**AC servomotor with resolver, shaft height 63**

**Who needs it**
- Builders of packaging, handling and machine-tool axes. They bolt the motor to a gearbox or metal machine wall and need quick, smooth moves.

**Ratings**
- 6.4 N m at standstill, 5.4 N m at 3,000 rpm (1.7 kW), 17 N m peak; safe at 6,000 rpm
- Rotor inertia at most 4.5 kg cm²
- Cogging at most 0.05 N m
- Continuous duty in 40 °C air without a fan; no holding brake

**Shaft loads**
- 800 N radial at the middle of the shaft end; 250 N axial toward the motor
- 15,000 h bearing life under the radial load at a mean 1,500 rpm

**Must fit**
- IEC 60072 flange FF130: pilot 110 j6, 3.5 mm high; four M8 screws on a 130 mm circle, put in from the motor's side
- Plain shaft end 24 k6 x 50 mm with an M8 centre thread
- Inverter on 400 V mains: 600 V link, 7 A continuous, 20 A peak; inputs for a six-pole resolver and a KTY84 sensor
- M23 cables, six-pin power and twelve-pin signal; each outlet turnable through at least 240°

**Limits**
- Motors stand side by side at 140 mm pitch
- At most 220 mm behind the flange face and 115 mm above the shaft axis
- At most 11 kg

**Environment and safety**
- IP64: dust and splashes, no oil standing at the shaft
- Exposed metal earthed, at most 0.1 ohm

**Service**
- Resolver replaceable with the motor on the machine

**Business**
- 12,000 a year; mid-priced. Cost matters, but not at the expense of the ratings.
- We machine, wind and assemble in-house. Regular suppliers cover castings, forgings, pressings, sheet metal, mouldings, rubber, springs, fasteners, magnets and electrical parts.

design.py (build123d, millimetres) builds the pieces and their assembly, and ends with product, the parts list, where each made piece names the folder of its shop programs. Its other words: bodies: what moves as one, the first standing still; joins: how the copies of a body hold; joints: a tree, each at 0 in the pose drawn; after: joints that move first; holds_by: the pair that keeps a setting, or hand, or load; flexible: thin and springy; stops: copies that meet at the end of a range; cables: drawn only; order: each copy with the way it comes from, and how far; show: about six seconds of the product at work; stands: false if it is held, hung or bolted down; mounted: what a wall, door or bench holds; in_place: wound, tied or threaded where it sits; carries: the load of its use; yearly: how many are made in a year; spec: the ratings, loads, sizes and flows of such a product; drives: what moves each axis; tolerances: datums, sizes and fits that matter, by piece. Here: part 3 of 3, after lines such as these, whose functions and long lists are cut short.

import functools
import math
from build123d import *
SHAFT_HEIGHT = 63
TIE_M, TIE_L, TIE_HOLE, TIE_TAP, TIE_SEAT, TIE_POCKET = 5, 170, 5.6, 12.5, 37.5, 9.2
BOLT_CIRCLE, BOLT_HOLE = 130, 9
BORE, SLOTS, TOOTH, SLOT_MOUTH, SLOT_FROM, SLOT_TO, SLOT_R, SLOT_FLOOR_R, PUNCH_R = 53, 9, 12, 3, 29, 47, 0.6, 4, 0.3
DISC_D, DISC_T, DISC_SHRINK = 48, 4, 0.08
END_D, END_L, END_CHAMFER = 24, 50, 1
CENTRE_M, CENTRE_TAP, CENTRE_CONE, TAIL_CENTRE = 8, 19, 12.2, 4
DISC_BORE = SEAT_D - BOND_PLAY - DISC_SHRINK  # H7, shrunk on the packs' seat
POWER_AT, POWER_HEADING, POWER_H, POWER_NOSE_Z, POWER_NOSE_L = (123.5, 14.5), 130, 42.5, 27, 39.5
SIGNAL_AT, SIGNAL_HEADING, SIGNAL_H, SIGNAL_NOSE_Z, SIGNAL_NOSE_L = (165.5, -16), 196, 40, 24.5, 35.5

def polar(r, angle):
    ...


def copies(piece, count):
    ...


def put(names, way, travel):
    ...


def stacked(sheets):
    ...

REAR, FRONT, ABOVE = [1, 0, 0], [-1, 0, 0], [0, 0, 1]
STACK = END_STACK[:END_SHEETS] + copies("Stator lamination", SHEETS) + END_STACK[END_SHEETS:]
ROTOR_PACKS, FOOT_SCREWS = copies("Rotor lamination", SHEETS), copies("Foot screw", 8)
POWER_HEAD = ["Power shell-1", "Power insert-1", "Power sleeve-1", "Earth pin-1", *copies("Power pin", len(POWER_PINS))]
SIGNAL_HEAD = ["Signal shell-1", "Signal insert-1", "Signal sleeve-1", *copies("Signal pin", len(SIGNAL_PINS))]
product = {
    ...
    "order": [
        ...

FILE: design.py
        {"group": "wound stator", "steps": [
            # On a bore mandrel with a ground collar for each register, which keeps these within 0.02 of the bore; pinned, then baked there
            *stacked(STACK),
            put(["Stack dowel-1"], REAR, 85),  # its ends are capped against resin and paint
            put(copies("Slot liner", SLOTS), REAR, 70),
            put(["End insulator-1"], FRONT, 10),
            put(["End insulator-2"], REAR, 10),
            *[{"put": [name], "in_place": "wound"} for name in copies("Coil", SLOTS)],
            put(copies("Slot wedge", SLOTS), FRONT, 85),
            put(copies("Phase separator", SLOTS), FRONT, 90),
            put(["Temperature sensor-1"], REAR, 25),
        ]},
        {"group": "rear shield", "steps": [{"put": ["Bearing shield-1"]}, put(["Bearing O-ring-1"], FRONT, 20)]},  # ring and seat get grease for 150 C
        {"group": "phase socket", "steps": [{"put": ["Phase socket-1"]}, put(["Phase clamp-1"], ABOVE, 20)]},
        {"group": "resolver socket", "steps": [{"put": ["Resolver socket-1"]}, put(["Cable clamp-1"], [0, 1, 0], 15)]},
        {"put": ["Front shield-1"]},
        put(["Front O-ring-1"], FRONT, 30),
        put(["Front bearing inner-1", "Front bearing outer-1"], FRONT, 40),
        put(["Front bore shim-1"], FRONT, 25),  # each shim is the thickest with which its circlip still seats
        put(["Front bore ring-1"], FRONT, 25),
        put(["@rotor"], REAR, 100),  # a sleeve backs the bearing's inner ring
        put(["Front shaft shim-1"], FRONT, 70),
        put(["Front shaft ring-1"], FRONT, 70),
        put(["@wound stator"], REAR, 180),  # guided in a jig, against the magnets' pull
        put(["Winding housing-1"], REAR, 95),  # over the two sockets, which are on the winding's leads
        put(["@phase socket"], REAR, 30),
        put(["Sensor socket-1"], REAR, 15),
        put(["Cable clamp screw-2", "Cable clamp screw-3"], REAR, 35),
        put(["Lead bush-1"], ABOVE, 10),
        put(["Foot O-ring-1"], ABOVE, 10),
        put(["Connector foot-1"], ABOVE, 20),
        put(FOOT_SCREWS[:4], ABOVE, 25),
        put(["Swivel snap ring-1"], ABOVE, 20),
        put(["Swivel O-ring-1"], ABOVE, 15),
        put(POWER_HEAD, ABOVE, 20),
        put(["Lock screw-1"], [*polar(-1, POWER_HEADING), 0], 12),
        put(["Earth lug-1"], REAR, 30),
        put(["Earth washer-1"], REAR, 30),
        put(["Earth screw-1"], REAR, 35),
        {"put": ["Phase plug-1"], "path": [[0, 0, 8], [30, 0, 0]]},
        put(["Shield dowel-1"], REAR, 20),
        put(["Gasket-1"], REAR, 60),
        put(["@rear shield"], REAR, 70),
        put(copies("Tie screw", 4), REAR, TIE_L + 10),  # 3.5 N m: 4 kN each, 5.3 kN hot
        put(["Shim-1"], REAR, 50),  # its thickness is picked to suit the length of the stack
        put(["Wave spring-1"], REAR, 50),
        put(["Rear bore ring-1"], REAR, 50),
        put(["Resolver rotor-1"], REAR, 45),
        put(["Resolver washer-1"], REAR, 15),
        put(["Resolver nut-1"], REAR, 15),  # 10 N m: friction holds 4 N m, eight times what full acceleration asks
        put(["Resolver stator-1"], REAR, 45),
        put(copies("Resolver clamp", 3), REAR, 30),
        put(copies("Clamp screw", 3), REAR, 35),  # 0.6 N m, once the resolver is turned to the electrical zero
        put(["@resolver socket"], REAR, 30),
        put(["Cable clamp screw-1"], REAR, 30),
        put(["Lead bush-2"], ABOVE, 10),
        put(["Foot O-ring-2"], ABOVE, 10),
        put(["Connector foot-2"], ABOVE, 20),
        put(FOOT_SCREWS[4:], ABOVE, 25),
        put(["Swivel snap ring-2"], ABOVE, 20),
        put(["Swivel O-ring-2"], ABOVE, 15),
        put(SIGNAL_HEAD, ABOVE, 50),
        put(["Lock screw-2"], [*polar(-1, SIGNAL_HEADING), 0], 25),
        {"put": ["Resolver plug-1"], "path": [[0, 6, 0], [25, 0, 0]]},
        put(["Sensor plug-1"], REAR, 45),
        put(["Gasket-2"], REAR, 15),
        put(["End cover-1"], REAR, 20),
        put(copies("Screw seal", 4), REAR, 15),
        put(copies("Cover screw", 4), REAR, 25),  # 1.5 N m
        put(["Top label-1"], ABOVE, 5),
        put(["Side label-1"], [0, 1, 0], 5),
    ],
    "show": [
        {"move": {"power swivel": -41.5, "signal swivel": 74}, "seconds": 1.2},
        {"move": {"shaft": 1080}, "seconds": 2},
        {"move": {"shaft": 900}, "seconds": 0.6},
        {"move": {"shaft": 0}, "seconds": 1.5},
        {"move": {"power swivel": 0, "signal swivel": 0}, "seconds": 1.2},
    ],
    "carries": [{"on": ["Shaft-1"], "newtons": 800}],
    "stands": False,
    "mounted": ["Front shield-1"],
    "tolerances": {"Balance disc": {"features": [{"at": [DISC_BORE / 2, 0, DISC_T / 2], "size": "H7"}]}},
    "spec": {
        "grams": 10000, "size": [246, 126, 167], "volts": 400, "watts": 1700, "ip": 64,
        "mates": [["Front shield-1", f"PCD {BOLT_CIRCLE}"], ["Shaft-1", f"M{CENTRE_M}"]],
        # Under 800 N the front bearing lasts 20,000 hours at a mean 1500 rpm, and half that at a steady 3000
        "loads": [{"on": "Shaft-1", "newtons": 800, "way": [0, 0, -1], "at": [-END_L / 2, 0, SHAFT_HEIGHT]},
                  {"on": "Shaft-1", "newtons": 250, "way": REAR, "at": [-END_L, 0, SHAFT_HEIGHT]},
                  {"joint": "shaft", "newton_metres": 17}],
    },
}
